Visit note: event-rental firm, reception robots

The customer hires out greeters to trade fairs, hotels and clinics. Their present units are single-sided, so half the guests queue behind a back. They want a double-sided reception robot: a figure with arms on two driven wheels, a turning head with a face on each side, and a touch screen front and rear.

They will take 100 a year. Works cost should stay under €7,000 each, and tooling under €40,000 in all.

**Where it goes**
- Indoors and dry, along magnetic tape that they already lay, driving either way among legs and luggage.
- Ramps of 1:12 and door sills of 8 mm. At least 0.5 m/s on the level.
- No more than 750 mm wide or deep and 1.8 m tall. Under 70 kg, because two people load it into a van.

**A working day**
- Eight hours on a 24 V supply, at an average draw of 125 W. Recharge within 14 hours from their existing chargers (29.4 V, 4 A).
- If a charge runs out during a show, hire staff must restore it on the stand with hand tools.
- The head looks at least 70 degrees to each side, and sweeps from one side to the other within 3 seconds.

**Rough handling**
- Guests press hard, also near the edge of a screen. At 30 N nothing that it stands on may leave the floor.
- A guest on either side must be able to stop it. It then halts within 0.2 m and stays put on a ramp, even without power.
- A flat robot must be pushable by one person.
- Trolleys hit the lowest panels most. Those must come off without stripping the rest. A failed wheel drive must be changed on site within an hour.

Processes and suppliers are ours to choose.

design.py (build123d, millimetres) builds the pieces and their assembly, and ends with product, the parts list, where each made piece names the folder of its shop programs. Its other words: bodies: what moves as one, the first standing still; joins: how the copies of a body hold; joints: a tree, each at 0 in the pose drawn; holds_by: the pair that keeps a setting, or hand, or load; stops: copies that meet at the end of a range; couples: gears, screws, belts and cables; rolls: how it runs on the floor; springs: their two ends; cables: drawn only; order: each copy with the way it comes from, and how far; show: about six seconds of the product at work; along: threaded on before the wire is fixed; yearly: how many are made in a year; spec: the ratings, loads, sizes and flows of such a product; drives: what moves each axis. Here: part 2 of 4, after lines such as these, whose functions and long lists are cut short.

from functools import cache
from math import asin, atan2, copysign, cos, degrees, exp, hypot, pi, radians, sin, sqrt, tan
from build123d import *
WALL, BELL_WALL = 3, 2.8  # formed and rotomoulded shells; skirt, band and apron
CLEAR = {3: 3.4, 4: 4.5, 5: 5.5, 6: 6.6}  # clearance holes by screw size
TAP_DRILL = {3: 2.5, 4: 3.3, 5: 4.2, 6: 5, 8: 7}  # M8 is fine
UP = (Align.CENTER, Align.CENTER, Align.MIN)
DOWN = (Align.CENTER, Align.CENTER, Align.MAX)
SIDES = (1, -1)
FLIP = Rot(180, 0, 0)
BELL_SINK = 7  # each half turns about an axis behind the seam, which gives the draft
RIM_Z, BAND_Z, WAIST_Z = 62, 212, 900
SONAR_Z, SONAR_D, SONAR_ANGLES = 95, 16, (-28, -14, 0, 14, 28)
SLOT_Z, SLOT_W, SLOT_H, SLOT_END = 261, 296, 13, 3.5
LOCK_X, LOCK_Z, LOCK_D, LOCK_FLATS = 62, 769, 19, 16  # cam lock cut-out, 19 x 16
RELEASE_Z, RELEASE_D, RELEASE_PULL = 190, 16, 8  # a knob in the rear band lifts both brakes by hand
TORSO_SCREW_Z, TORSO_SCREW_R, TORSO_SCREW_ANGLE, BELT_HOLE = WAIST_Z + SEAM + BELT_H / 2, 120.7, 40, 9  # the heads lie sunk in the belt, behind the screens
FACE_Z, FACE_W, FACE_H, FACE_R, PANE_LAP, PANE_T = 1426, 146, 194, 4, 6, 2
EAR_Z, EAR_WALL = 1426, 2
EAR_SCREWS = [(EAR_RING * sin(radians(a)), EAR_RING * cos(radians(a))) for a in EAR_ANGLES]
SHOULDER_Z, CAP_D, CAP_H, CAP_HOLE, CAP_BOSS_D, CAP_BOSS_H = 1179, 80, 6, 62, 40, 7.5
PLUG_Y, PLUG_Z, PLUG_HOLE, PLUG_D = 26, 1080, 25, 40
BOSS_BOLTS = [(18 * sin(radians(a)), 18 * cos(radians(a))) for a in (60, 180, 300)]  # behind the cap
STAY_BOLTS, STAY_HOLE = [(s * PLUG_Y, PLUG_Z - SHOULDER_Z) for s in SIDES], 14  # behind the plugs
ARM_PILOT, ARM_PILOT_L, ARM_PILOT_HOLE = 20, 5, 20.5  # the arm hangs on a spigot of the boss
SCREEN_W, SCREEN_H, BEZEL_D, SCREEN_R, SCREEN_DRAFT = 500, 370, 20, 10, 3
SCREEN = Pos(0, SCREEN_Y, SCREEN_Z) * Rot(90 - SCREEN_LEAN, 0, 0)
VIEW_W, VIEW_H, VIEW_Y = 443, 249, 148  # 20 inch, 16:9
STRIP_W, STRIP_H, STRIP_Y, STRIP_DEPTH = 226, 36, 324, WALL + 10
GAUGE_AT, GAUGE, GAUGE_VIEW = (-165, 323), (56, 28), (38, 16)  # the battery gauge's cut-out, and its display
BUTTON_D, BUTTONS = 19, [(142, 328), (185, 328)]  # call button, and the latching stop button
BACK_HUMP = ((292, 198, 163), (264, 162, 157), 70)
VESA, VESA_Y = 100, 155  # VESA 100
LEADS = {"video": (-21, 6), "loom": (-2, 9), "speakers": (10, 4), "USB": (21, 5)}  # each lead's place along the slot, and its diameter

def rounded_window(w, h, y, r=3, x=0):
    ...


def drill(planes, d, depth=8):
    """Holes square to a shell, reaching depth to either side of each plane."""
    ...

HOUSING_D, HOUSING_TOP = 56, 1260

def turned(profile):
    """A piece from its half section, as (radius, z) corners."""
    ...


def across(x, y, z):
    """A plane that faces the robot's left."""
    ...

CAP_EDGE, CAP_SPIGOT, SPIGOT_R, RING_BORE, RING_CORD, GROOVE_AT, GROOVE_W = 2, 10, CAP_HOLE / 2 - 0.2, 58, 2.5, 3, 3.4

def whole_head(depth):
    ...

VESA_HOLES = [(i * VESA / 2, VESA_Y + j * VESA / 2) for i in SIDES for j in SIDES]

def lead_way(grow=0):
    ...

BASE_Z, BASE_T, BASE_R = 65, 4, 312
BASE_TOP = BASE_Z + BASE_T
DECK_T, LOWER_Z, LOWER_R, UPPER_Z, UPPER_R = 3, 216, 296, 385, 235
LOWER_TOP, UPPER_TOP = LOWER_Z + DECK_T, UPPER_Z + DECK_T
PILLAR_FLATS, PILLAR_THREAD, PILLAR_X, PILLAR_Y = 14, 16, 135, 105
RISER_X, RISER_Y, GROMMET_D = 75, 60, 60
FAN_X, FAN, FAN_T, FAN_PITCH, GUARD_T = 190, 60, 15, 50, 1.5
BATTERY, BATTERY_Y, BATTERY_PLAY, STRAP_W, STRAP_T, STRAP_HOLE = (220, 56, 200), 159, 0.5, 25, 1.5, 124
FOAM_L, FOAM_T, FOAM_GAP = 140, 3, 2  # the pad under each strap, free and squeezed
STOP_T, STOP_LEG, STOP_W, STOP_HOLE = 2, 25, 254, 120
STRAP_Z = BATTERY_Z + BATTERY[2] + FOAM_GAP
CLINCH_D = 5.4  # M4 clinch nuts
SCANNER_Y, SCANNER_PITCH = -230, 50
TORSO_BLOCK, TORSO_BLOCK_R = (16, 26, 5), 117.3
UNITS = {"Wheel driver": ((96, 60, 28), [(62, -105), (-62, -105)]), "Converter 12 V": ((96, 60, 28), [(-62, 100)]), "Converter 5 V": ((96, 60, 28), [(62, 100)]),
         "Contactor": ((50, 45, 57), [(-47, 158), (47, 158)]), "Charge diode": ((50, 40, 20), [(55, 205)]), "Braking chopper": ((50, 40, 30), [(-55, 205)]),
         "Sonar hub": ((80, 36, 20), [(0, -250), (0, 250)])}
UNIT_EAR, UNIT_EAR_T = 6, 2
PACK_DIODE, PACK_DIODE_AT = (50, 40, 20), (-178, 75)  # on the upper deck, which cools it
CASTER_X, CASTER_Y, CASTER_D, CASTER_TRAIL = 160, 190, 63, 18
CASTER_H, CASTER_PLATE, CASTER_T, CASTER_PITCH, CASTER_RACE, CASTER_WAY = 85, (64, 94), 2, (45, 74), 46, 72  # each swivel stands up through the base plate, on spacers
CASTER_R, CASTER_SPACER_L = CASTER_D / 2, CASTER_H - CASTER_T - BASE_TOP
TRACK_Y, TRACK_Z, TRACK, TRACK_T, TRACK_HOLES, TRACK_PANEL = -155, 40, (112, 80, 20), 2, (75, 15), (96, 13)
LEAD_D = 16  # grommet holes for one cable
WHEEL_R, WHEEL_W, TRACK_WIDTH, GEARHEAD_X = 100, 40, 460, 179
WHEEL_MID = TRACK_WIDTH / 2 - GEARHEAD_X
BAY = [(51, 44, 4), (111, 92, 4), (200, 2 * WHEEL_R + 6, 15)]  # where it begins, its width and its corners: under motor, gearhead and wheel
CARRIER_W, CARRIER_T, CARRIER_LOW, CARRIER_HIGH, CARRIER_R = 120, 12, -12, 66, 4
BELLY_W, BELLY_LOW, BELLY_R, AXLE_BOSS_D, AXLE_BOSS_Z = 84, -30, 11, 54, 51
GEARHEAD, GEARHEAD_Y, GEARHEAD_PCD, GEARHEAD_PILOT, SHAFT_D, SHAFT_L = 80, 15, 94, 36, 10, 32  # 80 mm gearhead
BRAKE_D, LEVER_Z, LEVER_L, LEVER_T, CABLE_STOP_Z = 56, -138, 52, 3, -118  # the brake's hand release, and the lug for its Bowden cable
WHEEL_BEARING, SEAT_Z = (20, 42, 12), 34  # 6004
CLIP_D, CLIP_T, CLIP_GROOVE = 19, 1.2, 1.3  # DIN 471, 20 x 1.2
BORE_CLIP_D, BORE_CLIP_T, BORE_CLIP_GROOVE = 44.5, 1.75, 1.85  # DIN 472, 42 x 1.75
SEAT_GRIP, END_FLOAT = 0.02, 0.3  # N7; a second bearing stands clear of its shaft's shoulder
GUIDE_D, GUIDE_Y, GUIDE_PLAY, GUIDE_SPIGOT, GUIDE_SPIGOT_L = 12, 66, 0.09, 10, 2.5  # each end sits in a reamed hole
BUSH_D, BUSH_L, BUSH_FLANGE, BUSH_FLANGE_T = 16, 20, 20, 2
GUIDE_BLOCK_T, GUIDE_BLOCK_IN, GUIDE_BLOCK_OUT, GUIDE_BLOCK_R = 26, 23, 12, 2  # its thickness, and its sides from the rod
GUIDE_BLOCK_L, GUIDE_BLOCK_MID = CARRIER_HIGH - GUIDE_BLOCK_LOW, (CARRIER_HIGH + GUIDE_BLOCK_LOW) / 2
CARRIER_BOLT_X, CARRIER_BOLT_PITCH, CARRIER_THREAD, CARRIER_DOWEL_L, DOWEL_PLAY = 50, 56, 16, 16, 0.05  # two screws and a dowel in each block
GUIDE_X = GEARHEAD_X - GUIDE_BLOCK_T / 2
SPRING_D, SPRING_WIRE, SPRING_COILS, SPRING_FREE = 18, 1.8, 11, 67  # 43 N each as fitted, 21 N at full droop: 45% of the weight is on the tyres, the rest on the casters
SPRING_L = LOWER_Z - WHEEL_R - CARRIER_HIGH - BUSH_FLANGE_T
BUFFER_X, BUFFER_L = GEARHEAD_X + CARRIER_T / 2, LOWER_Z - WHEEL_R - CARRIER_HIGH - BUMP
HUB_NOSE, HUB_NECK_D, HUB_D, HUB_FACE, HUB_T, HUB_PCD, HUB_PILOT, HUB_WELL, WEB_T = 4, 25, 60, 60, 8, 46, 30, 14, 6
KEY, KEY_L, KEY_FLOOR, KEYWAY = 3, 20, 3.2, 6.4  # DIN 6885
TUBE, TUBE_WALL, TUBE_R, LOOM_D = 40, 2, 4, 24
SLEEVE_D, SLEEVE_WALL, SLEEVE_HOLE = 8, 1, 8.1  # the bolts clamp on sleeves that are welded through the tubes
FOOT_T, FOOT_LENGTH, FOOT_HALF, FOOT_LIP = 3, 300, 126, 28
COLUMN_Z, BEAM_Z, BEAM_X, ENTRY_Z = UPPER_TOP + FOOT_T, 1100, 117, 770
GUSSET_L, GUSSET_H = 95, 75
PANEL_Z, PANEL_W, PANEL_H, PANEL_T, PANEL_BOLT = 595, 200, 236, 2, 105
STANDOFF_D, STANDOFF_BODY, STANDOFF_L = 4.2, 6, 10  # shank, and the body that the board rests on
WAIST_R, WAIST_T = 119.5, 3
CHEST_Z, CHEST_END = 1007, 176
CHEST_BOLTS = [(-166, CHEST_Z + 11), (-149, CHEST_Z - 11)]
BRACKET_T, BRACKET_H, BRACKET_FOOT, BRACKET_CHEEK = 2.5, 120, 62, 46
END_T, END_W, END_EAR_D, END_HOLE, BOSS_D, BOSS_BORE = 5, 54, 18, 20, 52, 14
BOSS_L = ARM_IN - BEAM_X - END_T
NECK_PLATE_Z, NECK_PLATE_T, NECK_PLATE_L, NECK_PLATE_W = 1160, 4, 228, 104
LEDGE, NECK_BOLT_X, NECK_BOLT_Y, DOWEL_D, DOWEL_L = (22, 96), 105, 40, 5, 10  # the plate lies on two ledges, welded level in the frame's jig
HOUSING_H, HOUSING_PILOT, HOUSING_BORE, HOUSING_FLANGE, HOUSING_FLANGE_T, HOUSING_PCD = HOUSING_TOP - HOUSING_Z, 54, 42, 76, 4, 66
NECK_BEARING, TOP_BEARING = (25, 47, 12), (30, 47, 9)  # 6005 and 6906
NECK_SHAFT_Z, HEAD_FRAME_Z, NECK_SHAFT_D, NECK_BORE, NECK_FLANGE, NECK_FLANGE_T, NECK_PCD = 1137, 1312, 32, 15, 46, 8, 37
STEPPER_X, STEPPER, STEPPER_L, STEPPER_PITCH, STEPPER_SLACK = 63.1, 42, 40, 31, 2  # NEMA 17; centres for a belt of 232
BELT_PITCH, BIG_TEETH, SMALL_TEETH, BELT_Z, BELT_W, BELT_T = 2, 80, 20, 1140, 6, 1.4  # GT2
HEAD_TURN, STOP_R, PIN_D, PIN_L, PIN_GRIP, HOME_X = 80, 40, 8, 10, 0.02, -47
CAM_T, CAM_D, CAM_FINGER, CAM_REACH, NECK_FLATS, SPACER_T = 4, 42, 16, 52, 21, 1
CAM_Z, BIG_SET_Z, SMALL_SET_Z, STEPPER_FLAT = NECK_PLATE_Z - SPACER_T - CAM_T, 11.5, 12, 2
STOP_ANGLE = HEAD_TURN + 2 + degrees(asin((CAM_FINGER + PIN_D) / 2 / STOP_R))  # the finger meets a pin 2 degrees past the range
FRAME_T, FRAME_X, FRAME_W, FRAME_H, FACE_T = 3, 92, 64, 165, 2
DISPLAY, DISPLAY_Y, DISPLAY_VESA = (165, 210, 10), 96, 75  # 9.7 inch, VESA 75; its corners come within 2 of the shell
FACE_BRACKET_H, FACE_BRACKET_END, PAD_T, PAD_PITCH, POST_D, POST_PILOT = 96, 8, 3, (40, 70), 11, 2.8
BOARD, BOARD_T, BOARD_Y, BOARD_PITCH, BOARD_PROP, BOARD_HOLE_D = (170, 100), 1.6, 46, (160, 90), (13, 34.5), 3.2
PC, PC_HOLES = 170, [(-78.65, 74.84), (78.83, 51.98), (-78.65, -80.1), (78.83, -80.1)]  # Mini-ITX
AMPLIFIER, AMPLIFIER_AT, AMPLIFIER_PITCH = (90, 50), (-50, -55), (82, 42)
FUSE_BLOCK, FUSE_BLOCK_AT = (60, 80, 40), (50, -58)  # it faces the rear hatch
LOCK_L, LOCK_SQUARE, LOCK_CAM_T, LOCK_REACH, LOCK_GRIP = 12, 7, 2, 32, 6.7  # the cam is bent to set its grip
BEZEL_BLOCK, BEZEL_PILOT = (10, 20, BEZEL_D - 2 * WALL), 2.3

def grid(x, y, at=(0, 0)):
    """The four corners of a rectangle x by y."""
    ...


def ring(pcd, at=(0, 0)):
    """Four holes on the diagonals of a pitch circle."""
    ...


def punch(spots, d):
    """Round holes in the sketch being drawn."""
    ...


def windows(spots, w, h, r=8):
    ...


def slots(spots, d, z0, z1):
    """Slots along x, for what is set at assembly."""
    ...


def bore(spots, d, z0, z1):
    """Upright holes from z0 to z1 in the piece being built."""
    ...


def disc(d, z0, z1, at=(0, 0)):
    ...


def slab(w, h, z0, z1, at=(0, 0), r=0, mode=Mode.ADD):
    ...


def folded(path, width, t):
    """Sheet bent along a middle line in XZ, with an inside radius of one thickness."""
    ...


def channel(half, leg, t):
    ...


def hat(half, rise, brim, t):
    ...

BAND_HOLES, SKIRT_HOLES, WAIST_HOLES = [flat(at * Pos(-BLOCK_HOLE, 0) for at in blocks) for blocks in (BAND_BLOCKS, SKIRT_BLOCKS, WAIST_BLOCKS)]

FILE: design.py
def make_bezel_block():
    with BuildPart() as block:
        Box(*BEZEL_BLOCK, align=UP)
        bore([(0, 0)], BEZEL_PILOT, 0, BEZEL_BLOCK[2])
    return block.part


# Chassis

PILLARS = grid(2 * PILLAR_X, 2 * PILLAR_Y)
GUIDES = [(s * GUIDE_X, j * s * GUIDE_Y) for s in SIDES for j in SIDES]
BUFFERS = [(s * BUFFER_X, 0) for s in SIDES]
CASTERS = grid(2 * CASTER_X, 2 * CASTER_Y)
CASTER_HOLES = [hole for at in CASTERS for hole in grid(*CASTER_PITCH, at)]
UNIT_HOLES = [(x + s * (size[0] / 2 + UNIT_EAR), y) for size, places in UNITS.values() for x, y in places for s in SIDES]
TRACK_SCREWS = [hole for s in SIDES for hole in grid(2 * TRACK_HOLES[0], 2 * TRACK_HOLES[1], (0, s * TRACK_Y))]
STOP_SCREWS, STRAP_SCREWS = grid(2 * STOP_HOLE, 2 * BATTERY_Y), grid(2 * STRAP_HOLE, 2 * BATTERY_Y)
BATTERIES = [(0, -s * BATTERY_Y) for s in SIDES]
SCANNER_SCREWS = [hole for s in SIDES for hole in grid(SCANNER_PITCH, SCANNER_PITCH, (0, s * SCANNER_Y))]
RISERS = grid(2 * RISER_X, 2 * RISER_Y)
LOOM_HOLES = RISERS[::2]
FANS = [(s * FAN_X, 0) for s in SIDES]
FAN_SCREWS = [hole for at in FANS for hole in grid(FAN_PITCH, FAN_PITCH, at)[::3]]
DIODE_SCREWS = [(PACK_DIODE_AT[0], PACK_DIODE_AT[1] + s * (PACK_DIODE[0] / 2 + UNIT_EAR)) for s in SIDES]


def make_base_plate():
    with BuildPart() as plate:
        with BuildSketch() as outline:
            Circle(BASE_R)
            for start, width, corner in BAY:
                windows([(s * (start + BASE_R / 2), 0) for s in SIDES], BASE_R, width, corner)
            fillet(outline.vertices().group_by(Axis.X)[0] + outline.vertices().group_by(Axis.X)[-1], 6)
            windows(grid(200, 504), 60, 40)  # for the driver, at the skirt's screws
            punch(PILLARS, CLEAR[6])
            punch(GUIDES, GUIDE_SPIGOT)
            punch(BAND_HOLES, CLEAR[4])
            punch([(0, s * TRACK_Y) for s in SIDES], LEAD_D)
            punch(CASTERS, CASTER_WAY)
            punch(CASTER_HOLES, 5)
            punch(UNIT_HOLES + TRACK_SCREWS, 4)
        extrude(amount=BASE_T)
    return plate.part


def make_lower_deck():
    with BuildPart() as deck:
        with BuildSketch():
            Circle(LOWER_R)
            punch(grid(380, 320), 70)
            windows([(0, 0)], 60, 210)
            windows([(s * 135, 0) for s in SIDES], 44, 96)
            punch(PILLARS + BUFFERS, CLEAR[6])
            punch(GUIDES, GUIDE_SPIGOT)
            punch(SKIRT_HOLES + SCANNER_SCREWS, CLEAR[4])
            punch(STOP_SCREWS, CLINCH_D)
            punch(RISERS, GROMMET_D)
        extrude(amount=DECK_T)
    return deck.part


def make_upper_deck():
    with BuildPart() as deck:
        with BuildSketch():
            Circle(UPPER_R)
            windows([(0, 0)], 2 * RISER_X + GROMMET_D + 12, 2 * RISER_Y + GROMMET_D + 12)
            windows(BATTERIES, BATTERY[0] + 2 * BATTERY_PLAY, BATTERY[1] + 4 * BATTERY_PLAY, 4)
            punch(PILLARS, CLEAR[6])
            windows([(x + k, 0) for x, _ in FANS for k in (-18, -6, 6, 18)], 8, 38, 3)
            punch(FAN_SCREWS + STRAP_SCREWS + DIODE_SCREWS, CLINCH_D)
        extrude(amount=DECK_T)
    return deck.part


def pillar(length):
    with BuildPart() as post:
        with BuildSketch():
            RegularPolygon(PILLAR_FLATS / 2, 6, major_radius=False)
        extrude(amount=length)
        for end in (Location(), Pos(0, 0, length) * FLIP):
            add(end * tapped_hole(6, PILLAR_THREAD), mode=Mode.SUBTRACT)
    return post.part


def tapped_hole(d, depth):
    """A blind thread along +z, and the tap drill's hole beyond it."""
    core, end = TAP_DRILL[d] / 2, depth + 3 * (d - TAP_DRILL[d])
    return turned([(0, 0), (d / 2, 0), (d / 2, depth), (core, depth), (core, end), (0, end + 0.6 * core)])


def make_lower_pillar():
    return pillar(LOWER_Z - BASE_TOP)


def make_upper_pillar():
    return pillar(UPPER_Z - LOWER_TOP)


STRAP_PATH = hat(BATTERY[0] / 2 + BATTERY_PLAY + STRAP_T / 2, UPPER_TOP - STRAP_Z, STRAP_HOLE + 10, STRAP_T)


def make_battery_strap():
    with BuildPart() as strap:
        add(folded(STRAP_PATH, STRAP_W, STRAP_T))
        bore([(s * STRAP_HOLE, 0) for s in SIDES], 5.5, UPPER_TOP - STRAP_Z, 0)
    return strap.part


def strap_pad():
    with BuildPart() as pad:
        slab(FOAM_L, STRAP_W, -FOAM_T, 0)
    return pad.part


BATTERY_STOP_PATH = channel(BATTERY[1] / 2 + BATTERY_PLAY + STOP_T / 2, STOP_LEG, STOP_T)


def make_battery_stop():
    """A trough for the pack's foot."""
    with BuildPart() as stop:
        add(folded(BATTERY_STOP_PATH, STOP_W, STOP_T))
        bore([(0, s * STOP_HOLE) for s in SIDES], CLEAR[4], 0, STOP_T)
    return stop.part


TRACK_PATH = hat(TRACK[0] / 2 - 2, BASE_Z - TRACK_Z - TRACK_T, TRACK_HOLES[0] + 9, TRACK_T)
SENSOR_SCREWS = [(s * 25, 0) for s in SIDES]


def make_track_bracket():
    with BuildPart() as bracket:
        add(folded(TRACK_PATH, TRACK[1], TRACK_T))
        bore(grid(2 * TRACK_HOLES[0], 2 * TRACK_HOLES[1]) + SENSOR_SCREWS, CLEAR[4], 0, BASE_Z)
        bore([(0, 0)], LEAD_D, 0, TRACK_T)
    return bracket.part


# Wheel drive

GEARHEAD_HOLES = ring(GEARHEAD_PCD, (0, GEARHEAD_Y))
CARRIER_BOLTS, CARRIER_DOWELS = grid(2 * CARRIER_BOLT_X, CARRIER_BOLT_PITCH, (0, GUIDE_BLOCK_MID)), [(s * CARRIER_BOLT_X, GUIDE_BLOCK_MID) for s in SIDES]
SEAT_D, SEAT_END = WHEEL_BEARING[1] - SEAT_GRIP, SEAT_Z + WHEEL_BEARING[2]
# The bore for the gearhead's pilot and the bearing's seat are bored in one set-up, so that the shaft and the bearing run in line
AXLE_BORE = [(GEARHEAD_PILOT / 2 + 0.5, 0), (GEARHEAD_PILOT / 2, 0.5), (GEARHEAD_PILOT / 2, SEAT_Z), (SEAT_D / 2, SEAT_Z), (SEAT_D / 2, SEAT_END), (BORE_CLIP_D / 2, SEAT_END),
             (BORE_CLIP_D / 2, SEAT_END + BORE_CLIP_GROOVE), (SEAT_D / 2, SEAT_END + BORE_CLIP_GROOVE), (SEAT_D / 2, AXLE_BOSS_Z - 0.5), (SEAT_D / 2 + 0.5, AXLE_BOSS_Z)]


def carrier_outline():
    with BuildSketch() as outline:
        with Locations((0, CARRIER_HIGH)):
            Rectangle(CARRIER_W, CARRIER_HIGH - CARRIER_LOW, align=(Align.CENTER, Align.MAX))
            Rectangle(BELLY_W, CARRIER_HIGH - BELLY_LOW, align=(Align.CENTER, Align.MAX))
        low, step, high = outline.vertices().group_by(Axis.Y)
        ends = step.sort_by(Axis.X)
        fillet([*low, *high, ends[0], ends[-1]], CARRIER_R)
        fillet(outline.vertices().filter_by(lambda v: abs(abs(v.X) - BELLY_W / 2) + abs(v.Y - CARRIER_LOW) < 0.01), BELLY_R)
    return outline.sketch


def make_carrier():
    r = (DOWEL_D + DOWEL_PLAY) / 2
    with BuildPart() as carrier:
        extrude(carrier_outline(), amount=CARRIER_T)
        disc(AXLE_BOSS_D, CARRIER_T, AXLE_BOSS_Z)
        add(turned([(0, 0), *AXLE_BORE, (0, AXLE_BOSS_Z)]), mode=Mode.SUBTRACT)
        bore(GEARHEAD_HOLES + CARRIER_BOLTS, CLEAR[5], 0, CARRIER_T)
        for spot in CARRIER_DOWELS:
            add(Pos(*spot) * turned([(0, 0), (r + 0.5, 0), (r, 0.5), (r, CARRIER_T), (0, CARRIER_T)]), mode=Mode.SUBTRACT)
    return carrier.part


GUIDE_BLOCK_DOWEL = (0, CARRIER_BOLT_X - GUIDE_Y)
GUIDE_BLOCK_BOLTS = [(s * CARRIER_BOLT_PITCH / 2, GUIDE_BLOCK_DOWEL[1]) for s in SIDES]


def guide_block_outline():
    return rounded_window(GUIDE_BLOCK_L, GUIDE_BLOCK_IN + GUIDE_BLOCK_OUT, (GUIDE_BLOCK_OUT - GUIDE_BLOCK_IN) / 2, GUIDE_BLOCK_R)


def make_guide_block():
    """Stays on its rod, which runs along x; the carrier lies on the face z = 0. Turned end for end, it serves the other rod."""
    r, half = BUSH_D / 2, GUIDE_BLOCK_L / 2
    with BuildPart() as block:
        extrude(guide_block_outline(), amount=-GUIDE_BLOCK_T)
        seat = turned([(0, -half), (r + 0.5, -half), (r, 0.5 - half), (r, half - 0.5), (r + 0.5, half), (0, half)])
        add(across(0, 0, -GUIDE_BLOCK_T / 2) * seat, mode=Mode.SUBTRACT)
        for spot in GUIDE_BLOCK_BOLTS:
            add(Pos(*spot) * FLIP * tapped_hole(5, CARRIER_THREAD), mode=Mode.SUBTRACT)
        bore([GUIDE_BLOCK_DOWEL], DOWEL_D - PIN_GRIP, -GUIDE_BLOCK_T, 0)
    return block.part


HUB_SEAT_R, HUB_NOSE_R, HUB_END = WHEEL_BEARING[0] / 2 + 0.005, WHEEL_BEARING[0] / 2 - 0.25, HUB_FACE + WEB_T  # k6; the bearing slips over the nose
HUB_TIP = [(HUB_NOSE_R - 0.5, HUB_NOSE), (HUB_NOSE_R, HUB_NOSE + 0.5), (HUB_NOSE_R, SEAT_Z - 5), (HUB_SEAT_R, SEAT_Z - 3.5)]
HUB_GROOVE = [(HUB_SEAT_R, SEAT_Z - CLIP_GROOVE), (CLIP_D / 2, SEAT_Z - CLIP_GROOVE), (CLIP_D / 2, SEAT_Z), (HUB_SEAT_R, SEAT_Z)]
HUB_NOSE_SIDE = [(HUB_SEAT_R, SEAT_END), (HUB_NECK_D / 2, SEAT_END), (HUB_NECK_D / 2, HUB_FACE - HUB_T), (HUB_D / 2 - 0.5, HUB_FACE - HUB_T), (HUB_D / 2, HUB_FACE - HUB_T + 0.5)]
HUB_WHEEL_SIDE = [(HUB_PILOT / 2 - 0.525, HUB_END), (HUB_PILOT / 2 - 0.025, HUB_END - 0.5), (HUB_PILOT / 2 - 0.025, HUB_FACE), (HUB_D / 2 - 0.5, HUB_FACE), (HUB_D / 2, HUB_FACE - 0.5)]


def make_hub():
    with BuildPart() as hub:
        add(turned([(SHAFT_D / 2 + 0.5, HUB_NOSE), *HUB_TIP, *HUB_GROOVE, *HUB_NOSE_SIDE, *HUB_WHEEL_SIDE[::-1], (HUB_WELL / 2, HUB_END), (HUB_WELL / 2, SHAFT_L),
                    (SHAFT_D / 2, SHAFT_L), (SHAFT_D / 2, HUB_NOSE + 0.5)]))
        slab(KEYWAY, KEY, HUB_NOSE, SHAFT_L, (KEYWAY / 2, 0), mode=Mode.SUBTRACT)
        bore(ring(HUB_PCD), 5, HUB_FACE - HUB_T, HUB_FACE)
    return hub.part


def sleeve(inner, outer, length):
    return turned([(inner / 2, 0), (outer / 2, 0), (outer / 2, length), (inner / 2, length)])


def make_spring():
    return sleeve(SPRING_D - 2 * SPRING_WIRE, SPRING_D, SPRING_L)


# Column

def square_tube(length):
    with BuildPart() as tube:
        slab(TUBE, TUBE, 0, length, r=TUBE_R)
        slab(TUBE - 2 * TUBE_WALL, TUBE - 2 * TUBE_WALL, 0, length, r=TUBE_R - TUBE_WALL, mode=Mode.SUBTRACT)
    return tube.part


def cross_holes(holes):
    """Holes through both walls of a tube, each as (point on its middle plane, direction, diameter)."""
    for point, way, d in holes:
        drill([Plane(point, z_dir=way)], d, TUBE)


COLUMN_L, CHEST_L = BEAM_Z - TUBE / 2 - COLUMN_Z, CHEST_END - TUBE / 2
COLUMN_HOLES = [*[((0, 0, PANEL_Z + s * PANEL_BOLT - COLUMN_Z), (0, 1, 0), SLEEVE_HOLE) for s in SIDES],
                ((0, 0, ENTRY_Z - COLUMN_Z), (1, 0, 0), LOOM_D)]
BEAM_HOLES = [((0, 0, BEAM_X), (1, 0, 0), LOOM_D)]
CHEST_HOLES = [((0, z - CHEST_Z, -y - TUBE / 2), (1, 0, 0), SLEEVE_HOLE) for y, z in CHEST_BOLTS]


def drilled_tube(length, holes):
    with BuildPart() as tube:
        add(square_tube(length))
        cross_holes(holes)
    return tube.part


def make_column():
    return drilled_tube(COLUMN_L, COLUMN_HOLES)


def make_shoulder_beam():
    return drilled_tube(2 * BEAM_X, BEAM_HOLES)


def make_chest_tube():
    return drilled_tube(CHEST_L, CHEST_HOLES)


def make_tube_sleeve():
    return sleeve(SLEEVE_D - 2 * SLEEVE_WALL, SLEEVE_D, TUBE)


FOOT_PATH = channel(FOOT_HALF, FOOT_LIP, FOOT_T)


def make_column_foot():
    with BuildPart() as foot:
        add(folded(FOOT_PATH, FOOT_LENGTH, FOOT_T))
        bore([(y, x) for x, y in PILLARS], CLEAR[6], 0, FOOT_T)
        bore([(0, 0)], LOOM_D, 0, FOOT_T)
        bore([(y, x) for x, y in RISERS], GROMMET_D, 0, FOOT_T)
    return foot.part


def make_gusset():
    with BuildPart() as gusset:
        with BuildSketch():
            Polygon((8, 0), (GUSSET_L, 0), (GUSSET_L, 8), (8, GUSSET_H), (0, GUSSET_H), (0, 8), align=None)
        extrude(amount=FOOT_T)
    return gusset.part


def make_waist_plate():
    with BuildPart() as plate:
        with BuildSketch():
            with Locations((0, BELL_SINK)):
                Circle(WAIST_R)
            with Locations((0, -BELL_SINK)):
                Circle(WAIST_R, mode=Mode.INTERSECT)
            windows([(0, 0)], TUBE + 0.2, TUBE + 0.2, TUBE_R)
            with PolarLocations(66, 4):
                Circle(30, mode=Mode.SUBTRACT)
            punch(WAIST_HOLES, CLEAR[4])
        extrude(amount=WAIST_T)
    return plate.part


TORSO_BLOCK_HOLE = (0, TORSO_SCREW_Z - WAIST_Z)


def make_torso_block():
    """Stands on the waist plate, and takes a screw of the torso."""
    with BuildPart() as block:
        with BuildSketch():
            Rectangle(*TORSO_BLOCK[:2], align=(Align.CENTER, Align.MIN))
            punch([TORSO_BLOCK_HOLE], 4)
        extrude(amount=TORSO_BLOCK[2])
    return block.part


LEDGE_HOLES, DOWEL_HOLE = [(NECK_BOLT_X, s * NECK_BOLT_Y) for s in SIDES], (NECK_BOLT_X, 0)


def make_neck_ledge():
    with BuildPart() as ledge:
        with BuildSketch():
            with Locations((BEAM_X, 0)):
                Rectangle(*LEDGE, align=(Align.MAX, Align.CENTER))
            punch(LEDGE_HOLES, 5)
            punch([DOWEL_HOLE], DOWEL_D - PIN_GRIP)
        extrude(amount=END_T)
    return ledge.part


def make_end_plate():
    with BuildPart() as plate:
        with BuildSketch():
            Rectangle(END_W, SHOULDER_Z - PLUG_Z, align=(Align.CENTER, Align.MAX))
            Circle(END_W / 2)
            with Locations((0, PLUG_Z - SHOULDER_Z)):
                SlotCenterToCenter(2 * PLUG_Y, END_EAR_D)
            punch(STAY_BOLTS, 5)
            punch([(0, 0), (0, BEAM_Z - SHOULDER_Z)], END_HOLE)
        extrude(amount=END_T)
    return plate.part


BOSS_ARM_SIDE = [(ARM_PILOT / 2 - 1, BOSS_L + ARM_PILOT_L), (ARM_PILOT / 2, BOSS_L + ARM_PILOT_L - 1), (ARM_PILOT / 2, BOSS_L), (BOSS_D / 2 - 1, BOSS_L)]


def make_shoulder_boss():
    r = BOSS_D / 2
    with BuildPart() as boss:
        add(turned([(BOSS_BORE / 2, 0), (r, 0), (r, BOSS_L - 1), *BOSS_ARM_SIDE[::-1], (BOSS_BORE / 2, BOSS_L + ARM_PILOT_L)]))
        bore(BOSS_BOLTS, 5, 0, BOSS_L)
    return boss.part


def board_panel(holes, nuts=()):
    with BuildPart() as panel:
        with BuildSketch():
            RectangleRounded(PANEL_W, PANEL_H, 10)
            punch([(0, s * PANEL_BOLT) for s in SIDES], CLEAR[5])
            punch(holes, STANDOFF_D)
            if nuts:
                punch(nuts, CLINCH_D)
        extrude(amount=PANEL_T)
    return panel.part


BOARD_POSTS = grid(*BOARD_PITCH) + [(s * BOARD_PROP[0], s * BOARD_PROP[1]) for s in SIDES]  # two more posts bear the push on the plugs
BOARD_HOLES, AMPLIFIER_HOLES = [(x, y + BOARD_Y) for x, y in BOARD_POSTS], grid(*AMPLIFIER_PITCH, AMPLIFIER_AT)
FUSE_HOLES = [(FUSE_BLOCK_AT[0], FUSE_BLOCK_AT[1] + s * (FUSE_BLOCK[0] / 2 + UNIT_EAR)) for s in SIDES]


def make_computer_panel():
    return board_panel(PC_HOLES)


def make_control_panel():
    return board_panel(BOARD_HOLES + AMPLIFIER_HOLES, FUSE_HOLES)


def make_main_board():
    with BuildPart() as board:
        slab(*BOARD, 0, BOARD_T)
        bore(BOARD_POSTS, BOARD_HOLE_D, 0, BOARD_T)
    return board.part


def bracket_place(side):
    """On the screen's back: z away from it, x away from the chest tube."""
    return SCREEN * Pos(0, VESA_Y, -BACK_HUMP[2]) * Rot(0, 180, 0) * Rot(0, 0, 180 * (side > 0))


BRACKET_PATH = [(TUBE / 2 + BRACKET_T / 2, BRACKET_CHEEK), (TUBE / 2 + BRACKET_T / 2, BRACKET_T / 2), (BRACKET_FOOT, BRACKET_T / 2)]


def screen_bracket(side):
    with BuildPart() as bracket:
        add(folded(BRACKET_PATH, BRACKET_H, BRACKET_T))
        with BuildSketch(Plane.YZ):
            for s in SIDES:
                Polygon((s * BRACKET_H / 2, 16), (s * BRACKET_H / 2, BRACKET_CHEEK), (s * 26, BRACKET_CHEEK), align=None)
        extrude(amount=BRACKET_FOOT, dir=(1, 0, 0), mode=Mode.SUBTRACT)
        slots([(VESA / 2, s * VESA / 2) for s in SIDES], CLEAR[4], 0, BRACKET_T)
        bolts = [(bracket_place(side).inverse() * Pos(side * TUBE / 2, y, z)).position for y, z in CHEST_BOLTS]
        drill([Plane(point, z_dir=(1, 0, 0)) for point in bolts], CLEAR[5], 4)
    return bracket.part


def make_left_screen_bracket():
    return screen_bracket(1)


def make_right_screen_bracket():
    return screen_bracket(-1)


# Neck and head frame

NECK_BOLTS = grid(2 * NECK_BOLT_X, 2 * NECK_BOLT_Y)
STEPPER_HOLES = grid(STEPPER_PITCH, STEPPER_PITCH, (STEPPER_X, 0))
STOP_PINS = [(-STOP_R * cos(radians(STOP_ANGLE)), s * STOP_R * sin(radians(STOP_ANGLE))) for s in SIDES]
NECK_LEAD = (-80, 0)


def make_neck_plate():
    with BuildPart() as plate:
        with BuildSketch():
            RectangleRounded(NECK_PLATE_L, NECK_PLATE_W, 4)
            Circle(HOUSING_PILOT / 2 + 0.1, mode=Mode.SUBTRACT)
            with Locations(*STEPPER_HOLES):
                SlotCenterToCenter(2 * STEPPER_SLACK, CLEAR[3], mode=Mode.SUBTRACT)
            with Locations((STEPPER_X, 0)):
                SlotCenterToCenter(2 * STEPPER_SLACK, 23, mode=Mode.SUBTRACT)
            punch(ring(HOUSING_PCD), 4)
            punch(STOP_PINS, PIN_D - PIN_GRIP)
            punch([(HOME_X, 0)], 8)
            punch([NECK_LEAD], LEAD_D)
            punch(NECK_BOLTS, CLEAR[5])
            # one dowel places the plate, and the other clocks it
            punch([DOWEL_HOLE], DOWEL_D + 0.2)
            with Locations((-NECK_BOLT_X, 0)):
                SlotCenterToCenter(2, DOWEL_D + 0.2, mode=Mode.SUBTRACT)
        extrude(amount=NECK_PLATE_T)
    return plate.part


def make_stop_cam():
    """Sits on the shaft's flats; its finger meets the stop pins, and passes under the home sensor."""
    with BuildSketch() as hole:
        Circle(JOURNAL_R + 0.1)
        Rectangle(NECK_FLATS + 0.2, CAM_D, mode=Mode.INTERSECT)
    with BuildPart() as cam:
        with BuildSketch():
            Circle(CAM_D / 2)
            with Locations((-CAM_REACH / 2, 0)):
                RectangleRounded(CAM_REACH, CAM_FINGER, 3)
            add(hole.sketch, mode=Mode.SUBTRACT)
        extrude(amount=CAM_T)
    return cam.part


def bearing_seat(size, z, way):
    """The corners of a neck bearing's seat, from its mouth at z inward."""
    r, depth = (size[1] - SEAT_GRIP) / 2, size[2]
    return [(r + 0.5, z), (r, z + way * 0.5), (r, z + way * depth), (HOUSING_BORE / 2, z + way * depth)]


HOUSING_FOOT = [(HOUSING_PILOT / 2 - 0.5, -NECK_PLATE_T), (HOUSING_PILOT / 2, 0.5 - NECK_PLATE_T), (HOUSING_PILOT / 2, 0), (HOUSING_FLANGE / 2, 0)]
HOUSING_BARREL = [(HOUSING_D / 2 - 0.5, HOUSING_H), (HOUSING_D / 2, HOUSING_H - 0.5), (HOUSING_D / 2, HOUSING_FLANGE_T), (HOUSING_FLANGE / 2, HOUSING_FLANGE_T)]


def make_neck_housing():
    with BuildPart() as housing:
        add(turned([*HOUSING_FOOT, *HOUSING_BARREL[::-1], *bearing_seat(TOP_BEARING, HOUSING_H, -1), *bearing_seat(NECK_BEARING, -NECK_PLATE_T, 1)[::-1]]))
        bore(ring(HOUSING_PCD), CLEAR[4], 0, HOUSING_FLANGE_T)
    return housing.part


NECK_SHAFT_L, JOURNAL_R, TOP_JOURNAL_R = HEAD_FRAME_Z - NECK_SHAFT_Z, NECK_BEARING[0] / 2 + 0.005, TOP_BEARING[0] / 2 + 0.005  # k6
JOURNAL_Z, TOP_JOURNAL_Z = NECK_PLATE_Z - NECK_SHAFT_Z, HOUSING_TOP - TOP_BEARING[2] - NECK_SHAFT_Z
FLATS_L, PULLEY_SEAT_R, RELIEF_R, RELIEF_Z = JOURNAL_Z - SPACER_T / 2, JOURNAL_R - 0.025, TOP_JOURNAL_R - 0.5, JOURNAL_Z + NECK_BEARING[2] + END_FLOAT
# The shaft rises in steps, so that each bearing grips only on its own seat
NECK_SHAFT = [(PULLEY_SEAT_R - 1, 0), (PULLEY_SEAT_R, 1), (PULLEY_SEAT_R, FLATS_L), (JOURNAL_R, JOURNAL_Z), (JOURNAL_R, RELIEF_Z), (RELIEF_R, RELIEF_Z), (RELIEF_R, TOP_JOURNAL_Z - 1.5),
              (TOP_JOURNAL_R, TOP_JOURNAL_Z), (TOP_JOURNAL_R, TOP_JOURNAL_Z + TOP_BEARING[2]), (NECK_SHAFT_D / 2, TOP_JOURNAL_Z + TOP_BEARING[2]),
              (NECK_SHAFT_D / 2, NECK_SHAFT_L - NECK_FLANGE_T), (NECK_FLANGE / 2, NECK_SHAFT_L - NECK_FLANGE_T)]


def make_neck_shaft():
    with BuildPart() as shaft:
        add(turned([(NECK_BORE / 2, 0), *NECK_SHAFT, (NECK_FLANGE / 2, NECK_SHAFT_L), (NECK_BORE / 2, NECK_SHAFT_L)]))
        bore(ring(NECK_PCD), 4, NECK_SHAFT_L - NECK_FLANGE_T, NECK_SHAFT_L)
        for s in SIDES:
            slab(10, NECK_SHAFT_D, 0, FLATS_L, (s * (NECK_FLATS / 2 + 5), 0), mode=Mode.SUBTRACT)
    return shaft.part


HEAD_FRAME_PATH = channel(FRAME_X - FRAME_T / 2, FRAME_H, FRAME_T)
PAD_HOLES = grid(*PAD_PITCH)


def make_head_frame():
    with BuildPart() as frame:
        add(folded(HEAD_FRAME_PATH, FRAME_W, FRAME_T))
        bore(ring(NECK_PCD), CLEAR[4], 0, FRAME_T)
        bore([(0, 0)], NECK_BORE + 1, 0, FRAME_T)  # for the cable bush
        drill([across(0, y, FACE_Z - HEAD_FRAME_Z + z) for y, z in PAD_HOLES], CLEAR[4], 2 * FRAME_X)
        drill([across(0, 0, z) for z in (45, FACE_Z - HEAD_FRAME_Z)], 36, 2 * FRAME_X)
    return frame.part


FACE_BRACKET_PATH = channel(FRAME_X - FRAME_T - FACE_T / 2 - 0.02, DISPLAY_Y - FACE_BRACKET_END, FACE_T)
FACE_BRACKET_HOLES = [Plane((s * (FRAME_X - FRAME_T), z, DISPLAY_Y + y), z_dir=(s, 0, 0)) for s in SIDES for y, z in PAD_HOLES if y < 0]


def make_face_bracket():
    with BuildPart() as bracket:
        add(folded(FACE_BRACKET_PATH, FACE_BRACKET_H, FACE_T))
        bore(grid(DISPLAY_VESA, DISPLAY_VESA), CLEAR[4], 0, FACE_T)
        slab(140, 54, 0, FACE_T, r=8, mode=Mode.SUBTRACT)
        drill([across(0, 0, 38)], 44, 2 * FRAME_X)
        drill(FACE_BRACKET_HOLES, CLINCH_D, 4)
    return bracket.part

def make_ear_pad():
    seat = across(FRAME_X, 0, EAR_Z)
    with BuildPart() as pad:
        with BuildSketch(seat):
            RectangleRounded(PAD_PITCH[0] + 12, PAD_PITCH[1] + 12, 5)
            with Locations((0, EAR_SCREWS[0][1])):
                SlotCenterToCenter(2 * EAR_SCREWS[1][0], POST_D + 3)
            with Locations((0, EAR_SCREWS[2][1] + 10)):
                SlotCenterToCenter(20, POST_D + 3, rotation=90)
            windows([(0, 0)], PAD_PITCH[0] - 8, PAD_PITCH[1] - 20, 5)
            punch(PAD_HOLES, CLEAR[4])
        extrude(amount=PAD_T)
        with BuildSketch(seat):
            with Locations(*EAR_SCREWS):
                Circle(POST_D / 2)
        extrude(amount=30)
        drill([seat.offset(20).shift_origin((FRAME_X + 20, y, EAR_Z + z)) for y, z in EAR_SCREWS], POST_PILOT, 25)
        add(whole_head(WALL + 0.05), mode=Mode.INTERSECT)
    return pad.part


# Standard parts

CAP_HEAD = {3: 5.5, 4: 7, 5: 8.5, 6: 10}
BUTTON_HEAD = {3: 5.7, 4: 7.6, 5: 9.5, 6: 10.5}


def shank(d, length):
    return [(0, -length), (0.39 * d, -length), (d / 2, 0.11 * d - length), (d / 2, 0)]


def with_socket(profile, top, across_flats, depth):
    with BuildPart() as screw:
        add(turned(profile))
        with BuildSketch(Plane.XY.offset(top)):
            RegularPolygon(across_flats / 2, 6, major_radius=False)
        extrude(amount=-depth, mode=Mode.SUBTRACT)
    return screw.part


@cache
def cap_screw(d, length):
    r = CAP_HEAD[d] / 2
    return with_socket([*shank(d, length), (r, 0), (r, 0.9 * d), (0.9 * r, d), (0, d)], d, max(d - 1, 2.5), 0.55 * d)


@cache
def button_screw(d, length):
    r, h = BUTTON_HEAD[d] / 2, 0.55 * d
    return with_socket([*shank(d, length), (r, 0), (r, 0.15 * h), (0.9 * r, 0.4 * h), (0.45 * r, h), (0, h)], h, 0.62 * d, 0.6 * h)


@cache
def flanged_screw(d, length):
    r, h = BUTTON_HEAD[d] / 2, 0.55 * d
    return with_socket([*shank(d, length), (1.3 * r, 0), (1.3 * r, 0.2 * d), (0.9 * r, 0.2 * d), (0.45 * r, h), (0, h)], h, 0.62 * d, 0.6 * h)


@cache
def washer_screw(d, length, washer=13, t=1.2):
    r = CAP_HEAD[d] / 2
    return with_socket([*shank(d, length), (washer / 2, 0), (washer / 2, t), (r, t), (r, t + 0.9 * d), (0.9 * r, t + d), (0, t + d)], t + d, d - 1, 0.55 * d)


@cache
def set_screw(d, length):
    return with_socket([*shank(d, length), (0, 0)], 0, d / 2, d / 2)


@cache
def tapping_screw(d, length):
    with BuildPart() as screw:
        add(turned([(0, -length), (0.1 * d, -length), (d / 2, 0.8 * d - length), (d / 2, 0), (0.95 * d, 0), (0.95 * d, 0.48 * d), (0.62 * d, 0.83 * d), (0, 0.83 * d)]))
        slab(d, 0.2 * d, 0.4 * d, d, mode=Mode.SUBTRACT)
        slab(0.2 * d, d, 0.4 * d, d, mode=Mode.SUBTRACT)
    return screw.part


@cache
def nut(d, across_flats, height, collar=0):
    with BuildPart() as body:
        with BuildSketch():
            RegularPolygon(across_flats / 2, 6, major_radius=False)
        extrude(amount=height)
        if collar:
            disc(across_flats - 0.5, height, height + collar)
        bore([(0, 0)], d, 0, height + collar)
    return body.part


@cache
def rod(d, length, lead=0.4):
    return turned([(0, 0), (d / 2 - lead, 0), (d / 2, lead), (d / 2, length - lead), (d / 2 - lead, length), (0, length)])


def stud(d, length):
    return turned([*shank(d, length), (0, 0)])


def clinch_nut():
    return turned([(2, -0.9), (2.7, -0.9), (2.7, 0), (3.95, 0), (3.95, 2), (2, 2)])


def standoff():
    shank_r, r = STANDOFF_D / 2 + 0.02, STANDOFF_BODY / 2
    return turned([(1.5, 0), (shank_r - 0.2, 0), (shank_r, 0.3), (shank_r, PANEL_T), (r, PANEL_T), (r, STANDOFF_L), (1.5, STANDOFF_L)])


def guide_bush():
    bore_r, r, end = GUIDE_D / 2 + 0.025, BUSH_D / 2 + 0.02, BUSH_L - BUSH_FLANGE_T
    return turned([(bore_r + 0.3, -BUSH_FLANGE_T), (BUSH_FLANGE / 2, -BUSH_FLANGE_T), (BUSH_FLANGE / 2, 0), (r, 0), (r, end - 0.5), (r - 0.3, end), (bore_r + 0.3, end),
                   (bore_r, end - 0.3), (bore_r, 0.3 - BUSH_FLANGE_T)])


def circlip(inner, outer, t, gap):
    with BuildPart() as clip:
        add(sleeve(inner, outer, t))
        slab(outer, gap, 0, t, (outer / 2, 0), mode=Mode.SUBTRACT)
    return clip.part


def inner_ring(size):
    return sleeve(size[0], size[0] + 7, size[2])


def outer_ring(size):
    return sleeve(size[0] + 7.1, size[1], size[2])


def grommet(d, t, lip, wall):
    r = d / 2
    return turned([(r - wall, -2), (r + lip, -2), (r + lip, 0), (r, 0), (r, t), (r + lip, t), (r + lip, t + 2), (r - wall, t + 2)])


def neck_bush():
    r = NECK_BORE / 2
    return turned([(r - 1.5, -10), (r - 0.3, -10), (r + 0.2, -9), (r + 0.2, 0), (r + 2.5, 0), (r + 2.5, 1.5), (r - 1.5, 1.5)])


def cable_entry():
    """Slit along its middle, so that it closes round the leads and grips them."""
    with BuildPart() as entry:
        extrude(lead_way(), amount=-WALL)
        for z in (0, -WALL - 1.5):
            extrude(Plane.XY.offset(z) * lead_way(1.5), amount=1.5)
        for x, d in LEADS.values():
            bore([(x, 0)], d, -WALL - 1.5, 1.5)
    return entry.part


def cap_ring():
    with BuildPart() as body:
        Torus((RING_BORE + RING_CORD) / 2, RING_CORD / 2)
    return body.part


def vent_plug():
    """A dome on eight fingers, whose barbs have a ramp each way."""
    r = PLUG_HOLE / 2 - 0.05
    with BuildPart() as plug:
        add(turned([(0, 0), (r - 1, 0), (r - 1, -8), (r - 0.4, -8), (r + 0.55, -5), (r + 0.55, -4.5), (r, -3.95), (r, 0), (PLUG_D / 2, 0), (PLUG_D / 2 - 1, 0.8), (8, 1.4), (0, 1.6)]))
        with PolarLocations(r, 8):
            Box(6, 3, 8, align=DOWN, mode=Mode.SUBTRACT)
    return plug.part


def arm_stay():
    with BuildPart() as stay:
        with BuildSketch():
            RegularPolygon(5, 6, major_radius=False)
        extrude(amount=BOSS_L)
        add(stud(5, 6))
        bore([(0, 0)], 5, BOSS_L - 14, BOSS_L)
    return stay.part


# Bought units

def caster_mount():
    with BuildPart() as mount:
        slab(*CASTER_PLATE, CASTER_H - CASTER_T, CASTER_H, r=8)
        disc(CASTER_RACE, CASTER_H - 8, CASTER_H - CASTER_T)
        bore(grid(*CASTER_PITCH), CLEAR[5], CASTER_H - CASTER_T, CASTER_H)
        bore([(0, 0)], 10.1, CASTER_H - 8, CASTER_H - 1)
    return mount.part


def caster_fork():
    top, leg = CASTER_H - 8.05, 8
    with BuildPart() as fork:
        with BuildSketch(Plane.YZ):
            Polygon((-18, top), (-14, top - 8), (CASTER_TRAIL - leg, RIM_Z), (CASTER_TRAIL - leg, CASTER_R), (CASTER_TRAIL + leg, CASTER_R), (CASTER_TRAIL + leg, top - 8), (18, top), align=None)
            with Locations((CASTER_TRAIL, CASTER_R)):
                Circle(leg)
        extrude(amount=13.5, both=True)
        slab(22, 80, 0, top - 3, mode=Mode.SUBTRACT)
        disc(CASTER_RACE, top - 3, top)
        disc(10, top, CASTER_H - 1.5)
        with Locations(across(0, CASTER_TRAIL, CASTER_R).location):
            Cylinder(3, 28)
    return fork.part


def caster_wheel():
    with BuildPart() as wheel:
        Cylinder(CASTER_R, 20)
        fillet(wheel.edges().filter_by(GeomType.CIRCLE), 4)
        Cylinder(7, 21.8)
        Cylinder(3.05, 22, mode=Mode.SUBTRACT)
    return wheel.part


LEVER_EYE = (0, GEARHEAD_Y + LEVER_L)
LEVER_PIVOTS = [across(s * (BRAKE_D / 2 + 1), GEARHEAD_Y, LEVER_Z) for s in SIDES]


def gearmotor_case():
    middle = (0, GEARHEAD_Y)
    with BuildPart() as case:
        slab(GEARHEAD, GEARHEAD, -55, 0, middle, 6)
        slab(GEARHEAD - 1, GEARHEAD - 1, -65, -55, middle, 8)
        disc(GEARHEAD - 2, -125, -65, middle)
        disc(BRAKE_D, -150, -125, middle)
        disc(52, -172, -150, middle)  # encoder cap
        disc(GEARHEAD_PILOT - 0.02, 0, 3)
        slab(12, 24, CABLE_STOP_Z, CABLE_STOP_Z + 4, (0, LEVER_EYE[1] - 6), 3)
        bore([LEVER_EYE], 4.2, CABLE_STOP_Z, CABLE_STOP_Z + 4)
        drill(LEVER_PIVOTS, 5.1, 6.5)
        bore(GEARHEAD_HOLES, 5, -12, 0)
        bore([(0, 0)], SHAFT_D + 0.05, -30, 3)
        bore([(0, 0)], 41, -22.1, -13.9)
    return case.part


def brake_lever():
    """A stirrup over the brake: drawn toward the motor, it pulls the armature off the disc."""
    r = BRAKE_D / 2 + 1.5
    with BuildPart() as lever:
        with BuildSketch(Plane.XY.offset(LEVER_Z)):
            with Locations((0, GEARHEAD_Y)):
                Circle(r + 6)
                Rectangle(10, LEVER_L + 5, align=(Align.CENTER, Align.MIN))
                Circle(r, mode=Mode.SUBTRACT)
            with Locations((0, GEARHEAD_Y - 5)):
                Rectangle(GEARHEAD, GEARHEAD, align=(Align.CENTER, Align.MAX), mode=Mode.SUBTRACT)
        extrude(amount=LEVER_T / 2, both=True)
        with Locations(*[pivot.location for pivot in LEVER_PIVOTS]):
            Cylinder(2.5, 12)
    return lever.part


RELEASE_L, RELEASE_THREAD, RELEASE_COLLAR, RELEASE_CABLES = 56, 20, (-34, -30), [(-s * 3, -1.5) for s in SIDES]


def release_barrel():
    back, front = RELEASE_COLLAR[0], RELEASE_COLLAR[1] + RELEASE_PULL
    with BuildPart() as barrel:
        add(turned([(0, -RELEASE_L), (7, -RELEASE_L), (7, -RELEASE_THREAD), (RELEASE_D / 2, -RELEASE_THREAD), (RELEASE_D / 2, 0), (10, 0), (10, 2), (4.05, 2), (4.05, front),
                    (5.55, front), (5.55, back), (0, back)]))
        bore(RELEASE_CABLES, 4.2, -RELEASE_L, back)
    return barrel.part


def release_knob():
    back, front = RELEASE_COLLAR
    return turned([(0, back), (5.5, back), (5.5, front), (4, front), (4, 7), (11, 8), (13, 9), (13, 11), (11, 12), (0, 12)])


def gearmotor_shaft():
    with BuildPart() as shaft:
        disc(SHAFT_D - 0.02, -29.5, SHAFT_L)
        disc(40, -22, -14)  # last gear of the gearhead
        slab(4, KEY - 0.03, 8, 8 + KEY_L, (KEY_FLOOR + 2, 0), mode=Mode.SUBTRACT)
    return shaft.part


def key():
    with BuildPart() as bar:
        slab(KEY, KEY - 0.01, 8, 8 + KEY_L, (KEY_FLOOR + KEY / 2, 0))
    return bar.part


RIM_R = 80


def wheel_rim():
    a, b = WHEEL_MID - WHEEL_W / 2, WHEEL_MID + WHEEL_W / 2
    with BuildPart() as rim:
        add(turned([(HUB_PILOT / 2, HUB_FACE), (RIM_R - 6, HUB_FACE), (RIM_R - 4, a), (RIM_R, a), (RIM_R, b), (RIM_R - 4, b), (RIM_R - 6, HUB_END), (HUB_PILOT / 2, HUB_END)]))
        bore(ring(HUB_PCD), CLEAR[5], a, b)
        bore([(53 * cos(k * pi / 3), 53 * sin(k * pi / 3)) for k in range(6)], 30, a, b)
    return rim.part


def wheel_tyre():
    a, b = WHEEL_MID - WHEEL_W / 2, WHEEL_MID + WHEEL_W / 2
    with BuildPart() as tyre:
        add(turned([(RIM_R, a), (WHEEL_R - 5, a), (WHEEL_R, a + 6), (WHEEL_R, b - 6), (WHEEL_R - 5, b), (RIM_R, b)]))
        with Locations((0, 0, a), (0, 0, b)), PolarLocations(WHEEL_R, 24, 7.5):
            Box(14, 5, 26, mode=Mode.SUBTRACT)
    return tyre.part


GUIDE_L = LOWER_Z - BASE_TOP
GUIDE_THREADS = [(-GUIDE_SPIGOT_L, 16), (GUIDE_L - 16, GUIDE_L + GUIDE_SPIGOT_L)]


def guide_rod():
    with BuildPart() as guide:
        add(rod(GUIDE_D + 0.05 - GUIDE_PLAY, GUIDE_L, 0.3))
        add(Pos(0, 0, -GUIDE_SPIGOT_L) * rod(GUIDE_SPIGOT - 0.03, GUIDE_L + 2 * GUIDE_SPIGOT_L))
        for ends in GUIDE_THREADS:
            bore([(0, 0)], 6, *ends)
    return guide.part


def buffer():
    with BuildPart() as body:
        disc(30, -BUFFER_L, 0)
        bore([(0, 0)], 6, -14, 0)
    return body.part


@cache
def cased_unit(w, d, h):
    with BuildPart() as unit:
        slab(w + 4 * UNIT_EAR, d - 16, 0, UNIT_EAR_T, r=3)
        slab(w, d, 0, h, r=2)
        slab(w - 16, 8, h - 6, h, (0, 8 - d / 2), mode=Mode.SUBTRACT)  # sockets
        bore([(s * (w / 2 + UNIT_EAR), 0) for s in SIDES], CLEAR[4], 0, UNIT_EAR_T)
    return unit.part


BATTERY_PLUG = (85, 19)


def battery():
    with BuildPart() as pack:
        Box(*BATTERY, align=UP)
        fillet(pack.edges(), 4)
        for s in SIDES:
            slab(70, 16, BATTERY[2] - 24, BATTERY[2] - 8, (0, s * BATTERY[1] / 2), mode=Mode.SUBTRACT)  # finger grips
        slab(16, 10, BATTERY[2] - 8, BATTERY[2], BATTERY_PLUG, mode=Mode.SUBTRACT)
    return pack.part


def scanner():
    window = SLOT_Z - LOWER_TOP
    with BuildPart() as unit:
        slab(66, 66, 0, window - 14, r=6)
        disc(70, window - 14, window + 12)
        bore(grid(SCANNER_PITCH, SCANNER_PITCH), 4, 0, 8)
    return unit.part


def track_sensor():
    with BuildPart() as unit:
        slab(*TRACK[:2], -TRACK[2], 0, r=3)
        with Locations((0, -TRACK[1] / 2, -TRACK[2] / 2)):
            Box(TRACK_PANEL[0], 3, TRACK_PANEL[1], mode=Mode.SUBTRACT)  # its front panel lies sunk in a frame
        bore(SENSOR_SCREWS, 4, -8, 0)
    return unit.part


def fan():
    with BuildPart() as unit:
        slab(FAN, FAN, 0, FAN_T, r=4)
        bore([(0, 0)], FAN - 3, 0, FAN_T)
        disc(26, 0, FAN_T - 1)
        with Locations((0, 0, 7)), PolarLocations(20.5, 7):
            Box(17, 12, 1, rotation=(35, 0, 0))
        bore(grid(FAN_PITCH, FAN_PITCH), 4.3, 0, FAN_T)
    return unit.part


def fan_guard():
    with BuildPart() as guard:
        with BuildSketch():
            for r in (28, 21, 14, 7):
                Circle(r)
                Circle(r - GUARD_T, mode=Mode.SUBTRACT)
            for turn in (45, -45):
                Rectangle(FAN_PITCH * sqrt(2), GUARD_T, rotation=turn)
            with Locations(*grid(FAN_PITCH, FAN_PITCH)):
                Circle(4)
            punch(grid(FAN_PITCH, FAN_PITCH), CLEAR[4])
        extrude(amount=GUARD_T)
    return guard.part


def computer():
    with BuildPart() as unit:
        slab(PC, PC, 0, BOARD_T)
        slab(80, 80, BOARD_T, 30, (-10, -10))
        with Locations((-10, -10, 8)), GridLocations(8, 1, 9, 1):
            Box(5, 80, 22, align=UP, mode=Mode.SUBTRACT)
        slab(136, 24, BOARD_T, 22, (0, PC / 2 - 12))  # video and USB sockets
        slab(8, 70, BOARD_T, 24, (55, -15))
        slab(50, 10, BOARD_T, 14, (0, 8 - PC / 2))
        bore(PC_HOLES, 4, 0, BOARD_T)
    return unit.part


def amplifier():
    with BuildPart() as unit:
        slab(*AMPLIFIER, 0, BOARD_T)
        slab(30, 28, BOARD_T, 16)
        slab(10, 24, BOARD_T, 12, (32, 0))
        slab(10, 24, BOARD_T, 12, (-32, 0))
        bore(grid(*AMPLIFIER_PITCH), 3.4, 0, BOARD_T)
    return unit.part


MONITOR_BACK, MONITOR_BOX, MONITOR_BAY = WALL - BACK_HUMP[2], (220, 124), (84, 22, 31)
MONITOR_FOOT, MONITOR_TOP = VESA_Y - MONITOR_BOX[1] / 2, VESA_Y + MONITOR_BOX[1] / 2
# The monitor's sockets face the slot, 40 from the hump's wall: room for straight plugs
SOCKETS, SOCKET_Y, SOCKET_Z, SOCKET_DEPTH = {"video": (15, 6.5), "loom": (10, 10), "USB": (9, 8)}, MONITOR_FOOT + MONITOR_BAY[1], -51, 6


def monitor():
    with BuildPart() as unit:
        slab(VIEW_W + 19, VIEW_H + 23, WALL - BEZEL_D + 0.3, -WALL - 0.6, (0, VIEW_Y))
        slab(*MONITOR_BOX, MONITOR_BACK, WALL - BEZEL_D + 0.3, (0, VESA_Y), 4)
        slab(MONITOR_BAY[0], 2 * MONITOR_BAY[1], MONITOR_BACK, MONITOR_BACK + MONITOR_BAY[2], (0, MONITOR_FOOT), 3, Mode.SUBTRACT)  # plug bay, open at the foot and the back
        for name, (w, h) in SOCKETS.items():
            with Locations((LEADS[name][0], SOCKET_Y, SOCKET_Z)):
                Box(w, 2 * SOCKET_DEPTH, h, mode=Mode.SUBTRACT)
        bore(VESA_HOLES, 4, MONITOR_BACK, MONITOR_BACK + 9)
    return unit.part


def text_strip():
    with BuildPart() as unit:
        slab(STRIP_W + 14, STRIP_H + 8, -STRIP_DEPTH, -WALL, (0, STRIP_Y))
    return unit.part


GAUGE_DEPTH, GAUGE_RIM, GAUGE_FACE, GAUGE_VIEW_AT = 16, 3, 1.5, (-4, 0)


def battery_gauge():
    """Snaps in from the front; the catch at each end has a ramp each way."""
    edge, root = GAUGE[0] / 2, 1.5 - GAUGE_DEPTH
    catch = [(edge - 1.4, root), (edge - 0.3, root), (edge - 0.3, -8), (edge + 0.6, -4.2), (edge + 0.6, -3.7), (edge - 0.3, -2.8), (edge - 1.4, -2.8)]
    with BuildPart() as unit:
        slab(GAUGE[0] - 0.6, GAUGE[1] - 0.6, -GAUGE_DEPTH, 0, r=3)
        for s in SIDES:
            slab(6, 12, root, 0, (s * edge, 0), mode=Mode.SUBTRACT)
        with BuildSketch(Plane.XZ):
            Polygon(*catch, align=None)
            mirror(about=Plane.YZ)
        extrude(amount=5, both=True)
        slab(GAUGE[0] + 2 * GAUGE_RIM, GAUGE[1] + 2 * GAUGE_RIM, 0, GAUGE_FACE, r=3)
        slab(*GAUGE_VIEW, 0.5, GAUGE_FACE, GAUGE_VIEW_AT, mode=Mode.SUBTRACT)
        for s in SIDES:
            disc(5, GAUGE_FACE, GAUGE_FACE + 1, (edge - 5, s * 5))
    return unit.part


def speaker():
    return turned([(0, 4), (16, 1), (16, 0), (20, 0), (20, 3), (11, 9), (11, 16), (0, 16)])


def face_display():
    with BuildPart() as unit:
        slab(*DISPLAY[:2], -DISPLAY[2], 0, r=3)
        bore(grid(DISPLAY_VESA, DISPLAY_VESA), 4, -6, 0)
    return unit.part


def panel_part(d, depth, *face):
    """A round part in a panel hole; face is its outline in front of the panel, from the rim to the axis."""
    return turned([(0, -depth), (d / 2, -depth), (d / 2, 0), *face])


def push_button():
    return panel_part(BUTTON_D, 24, (11.5, 0), (11.5, 2), (9, 4), (5, 5.5), (0, 6))


def sonar():
    """The sleeve's bead springs out behind the band."""
    r = SONAR_D / 2
    return turned([(0, -22), (r - 0.5, -22), (r - 0.5, -7), (r + 0.6, -4), (r + 0.6, -3.4), (r, -3.2), (r, 0), (r + 1, 0), (r + 0.5, 1), (0, 1)])


LOCK_END = -LOCK_L - 0.1


def lock_barrel():
    with BuildPart() as barrel:
        add(turned([(6.05, -LOCK_L), (LOCK_D / 2, -LOCK_L), (LOCK_D / 2, 0), (11.5, 0), (11.5, 1), (9.5, 2.5), (7.05, 2.5), (7.05, -0.05), (6.05, -0.05)]))
        for s in SIDES:
            slab(4, LOCK_D, -LOCK_L, 0, (s * (LOCK_FLATS / 2 + 2), 0), mode=Mode.SUBTRACT)
    return barrel.part


def lock_plug():
    with BuildPart() as plug:
        disc(14, 0, 1.5)
        disc(12, LOCK_END, 0)
        slab(LOCK_SQUARE, LOCK_SQUARE, LOCK_END - LOCK_CAM_T + 0.2, LOCK_END, r=1)
        bore([(0, 0)], 4, LOCK_END - LOCK_CAM_T, LOCK_END + 5)
        slab(1.6, 8, -6, 2, mode=Mode.SUBTRACT)
    return plug.part


def lock_cam():
    back, grip = LOCK_END - LOCK_CAM_T, -LOCK_GRIP - LOCK_CAM_T
    with BuildPart() as cam:
        with BuildSketch(Plane.YZ):
            Polygon((-8, LOCK_END), (-8, back), (16, back), (21, grip), (LOCK_REACH, grip), (LOCK_REACH, -LOCK_GRIP), (20, -LOCK_GRIP), (15, LOCK_END), align=None)
        extrude(amount=7, both=True)
        slab(LOCK_SQUARE + 0.1, LOCK_SQUARE + 0.1, back, LOCK_END, r=1, mode=Mode.SUBTRACT)
    return cam.part


def stepper_case():
    with BuildPart() as case:
        with BuildSketch() as outline:
            Rectangle(STEPPER, STEPPER)
            chamfer(outline.vertices(), 4)
        extrude(amount=STEPPER_L)
        disc(22, -2, 0)
        bore(grid(STEPPER_PITCH, STEPPER_PITCH), 3, 0, 6)
        bore([(0, 0)], 5.05, -2, 36)
        bore([(0, 0)], 22.2, 9.9, 28.1)
    return case.part


def stepper_rotor():
    with BuildPart() as rotor:
        add(Pos(0, 0, -24) * rod(5, 59))
        disc(22, 10, 28)
        slab(2, 6, -24, -5, (-STEPPER_FLAT - 1, 0), mode=Mode.SUBTRACT)
    return rotor.part


def pulley_radius(teeth):
    return teeth * BELT_PITCH / pi / 2 - 0.25
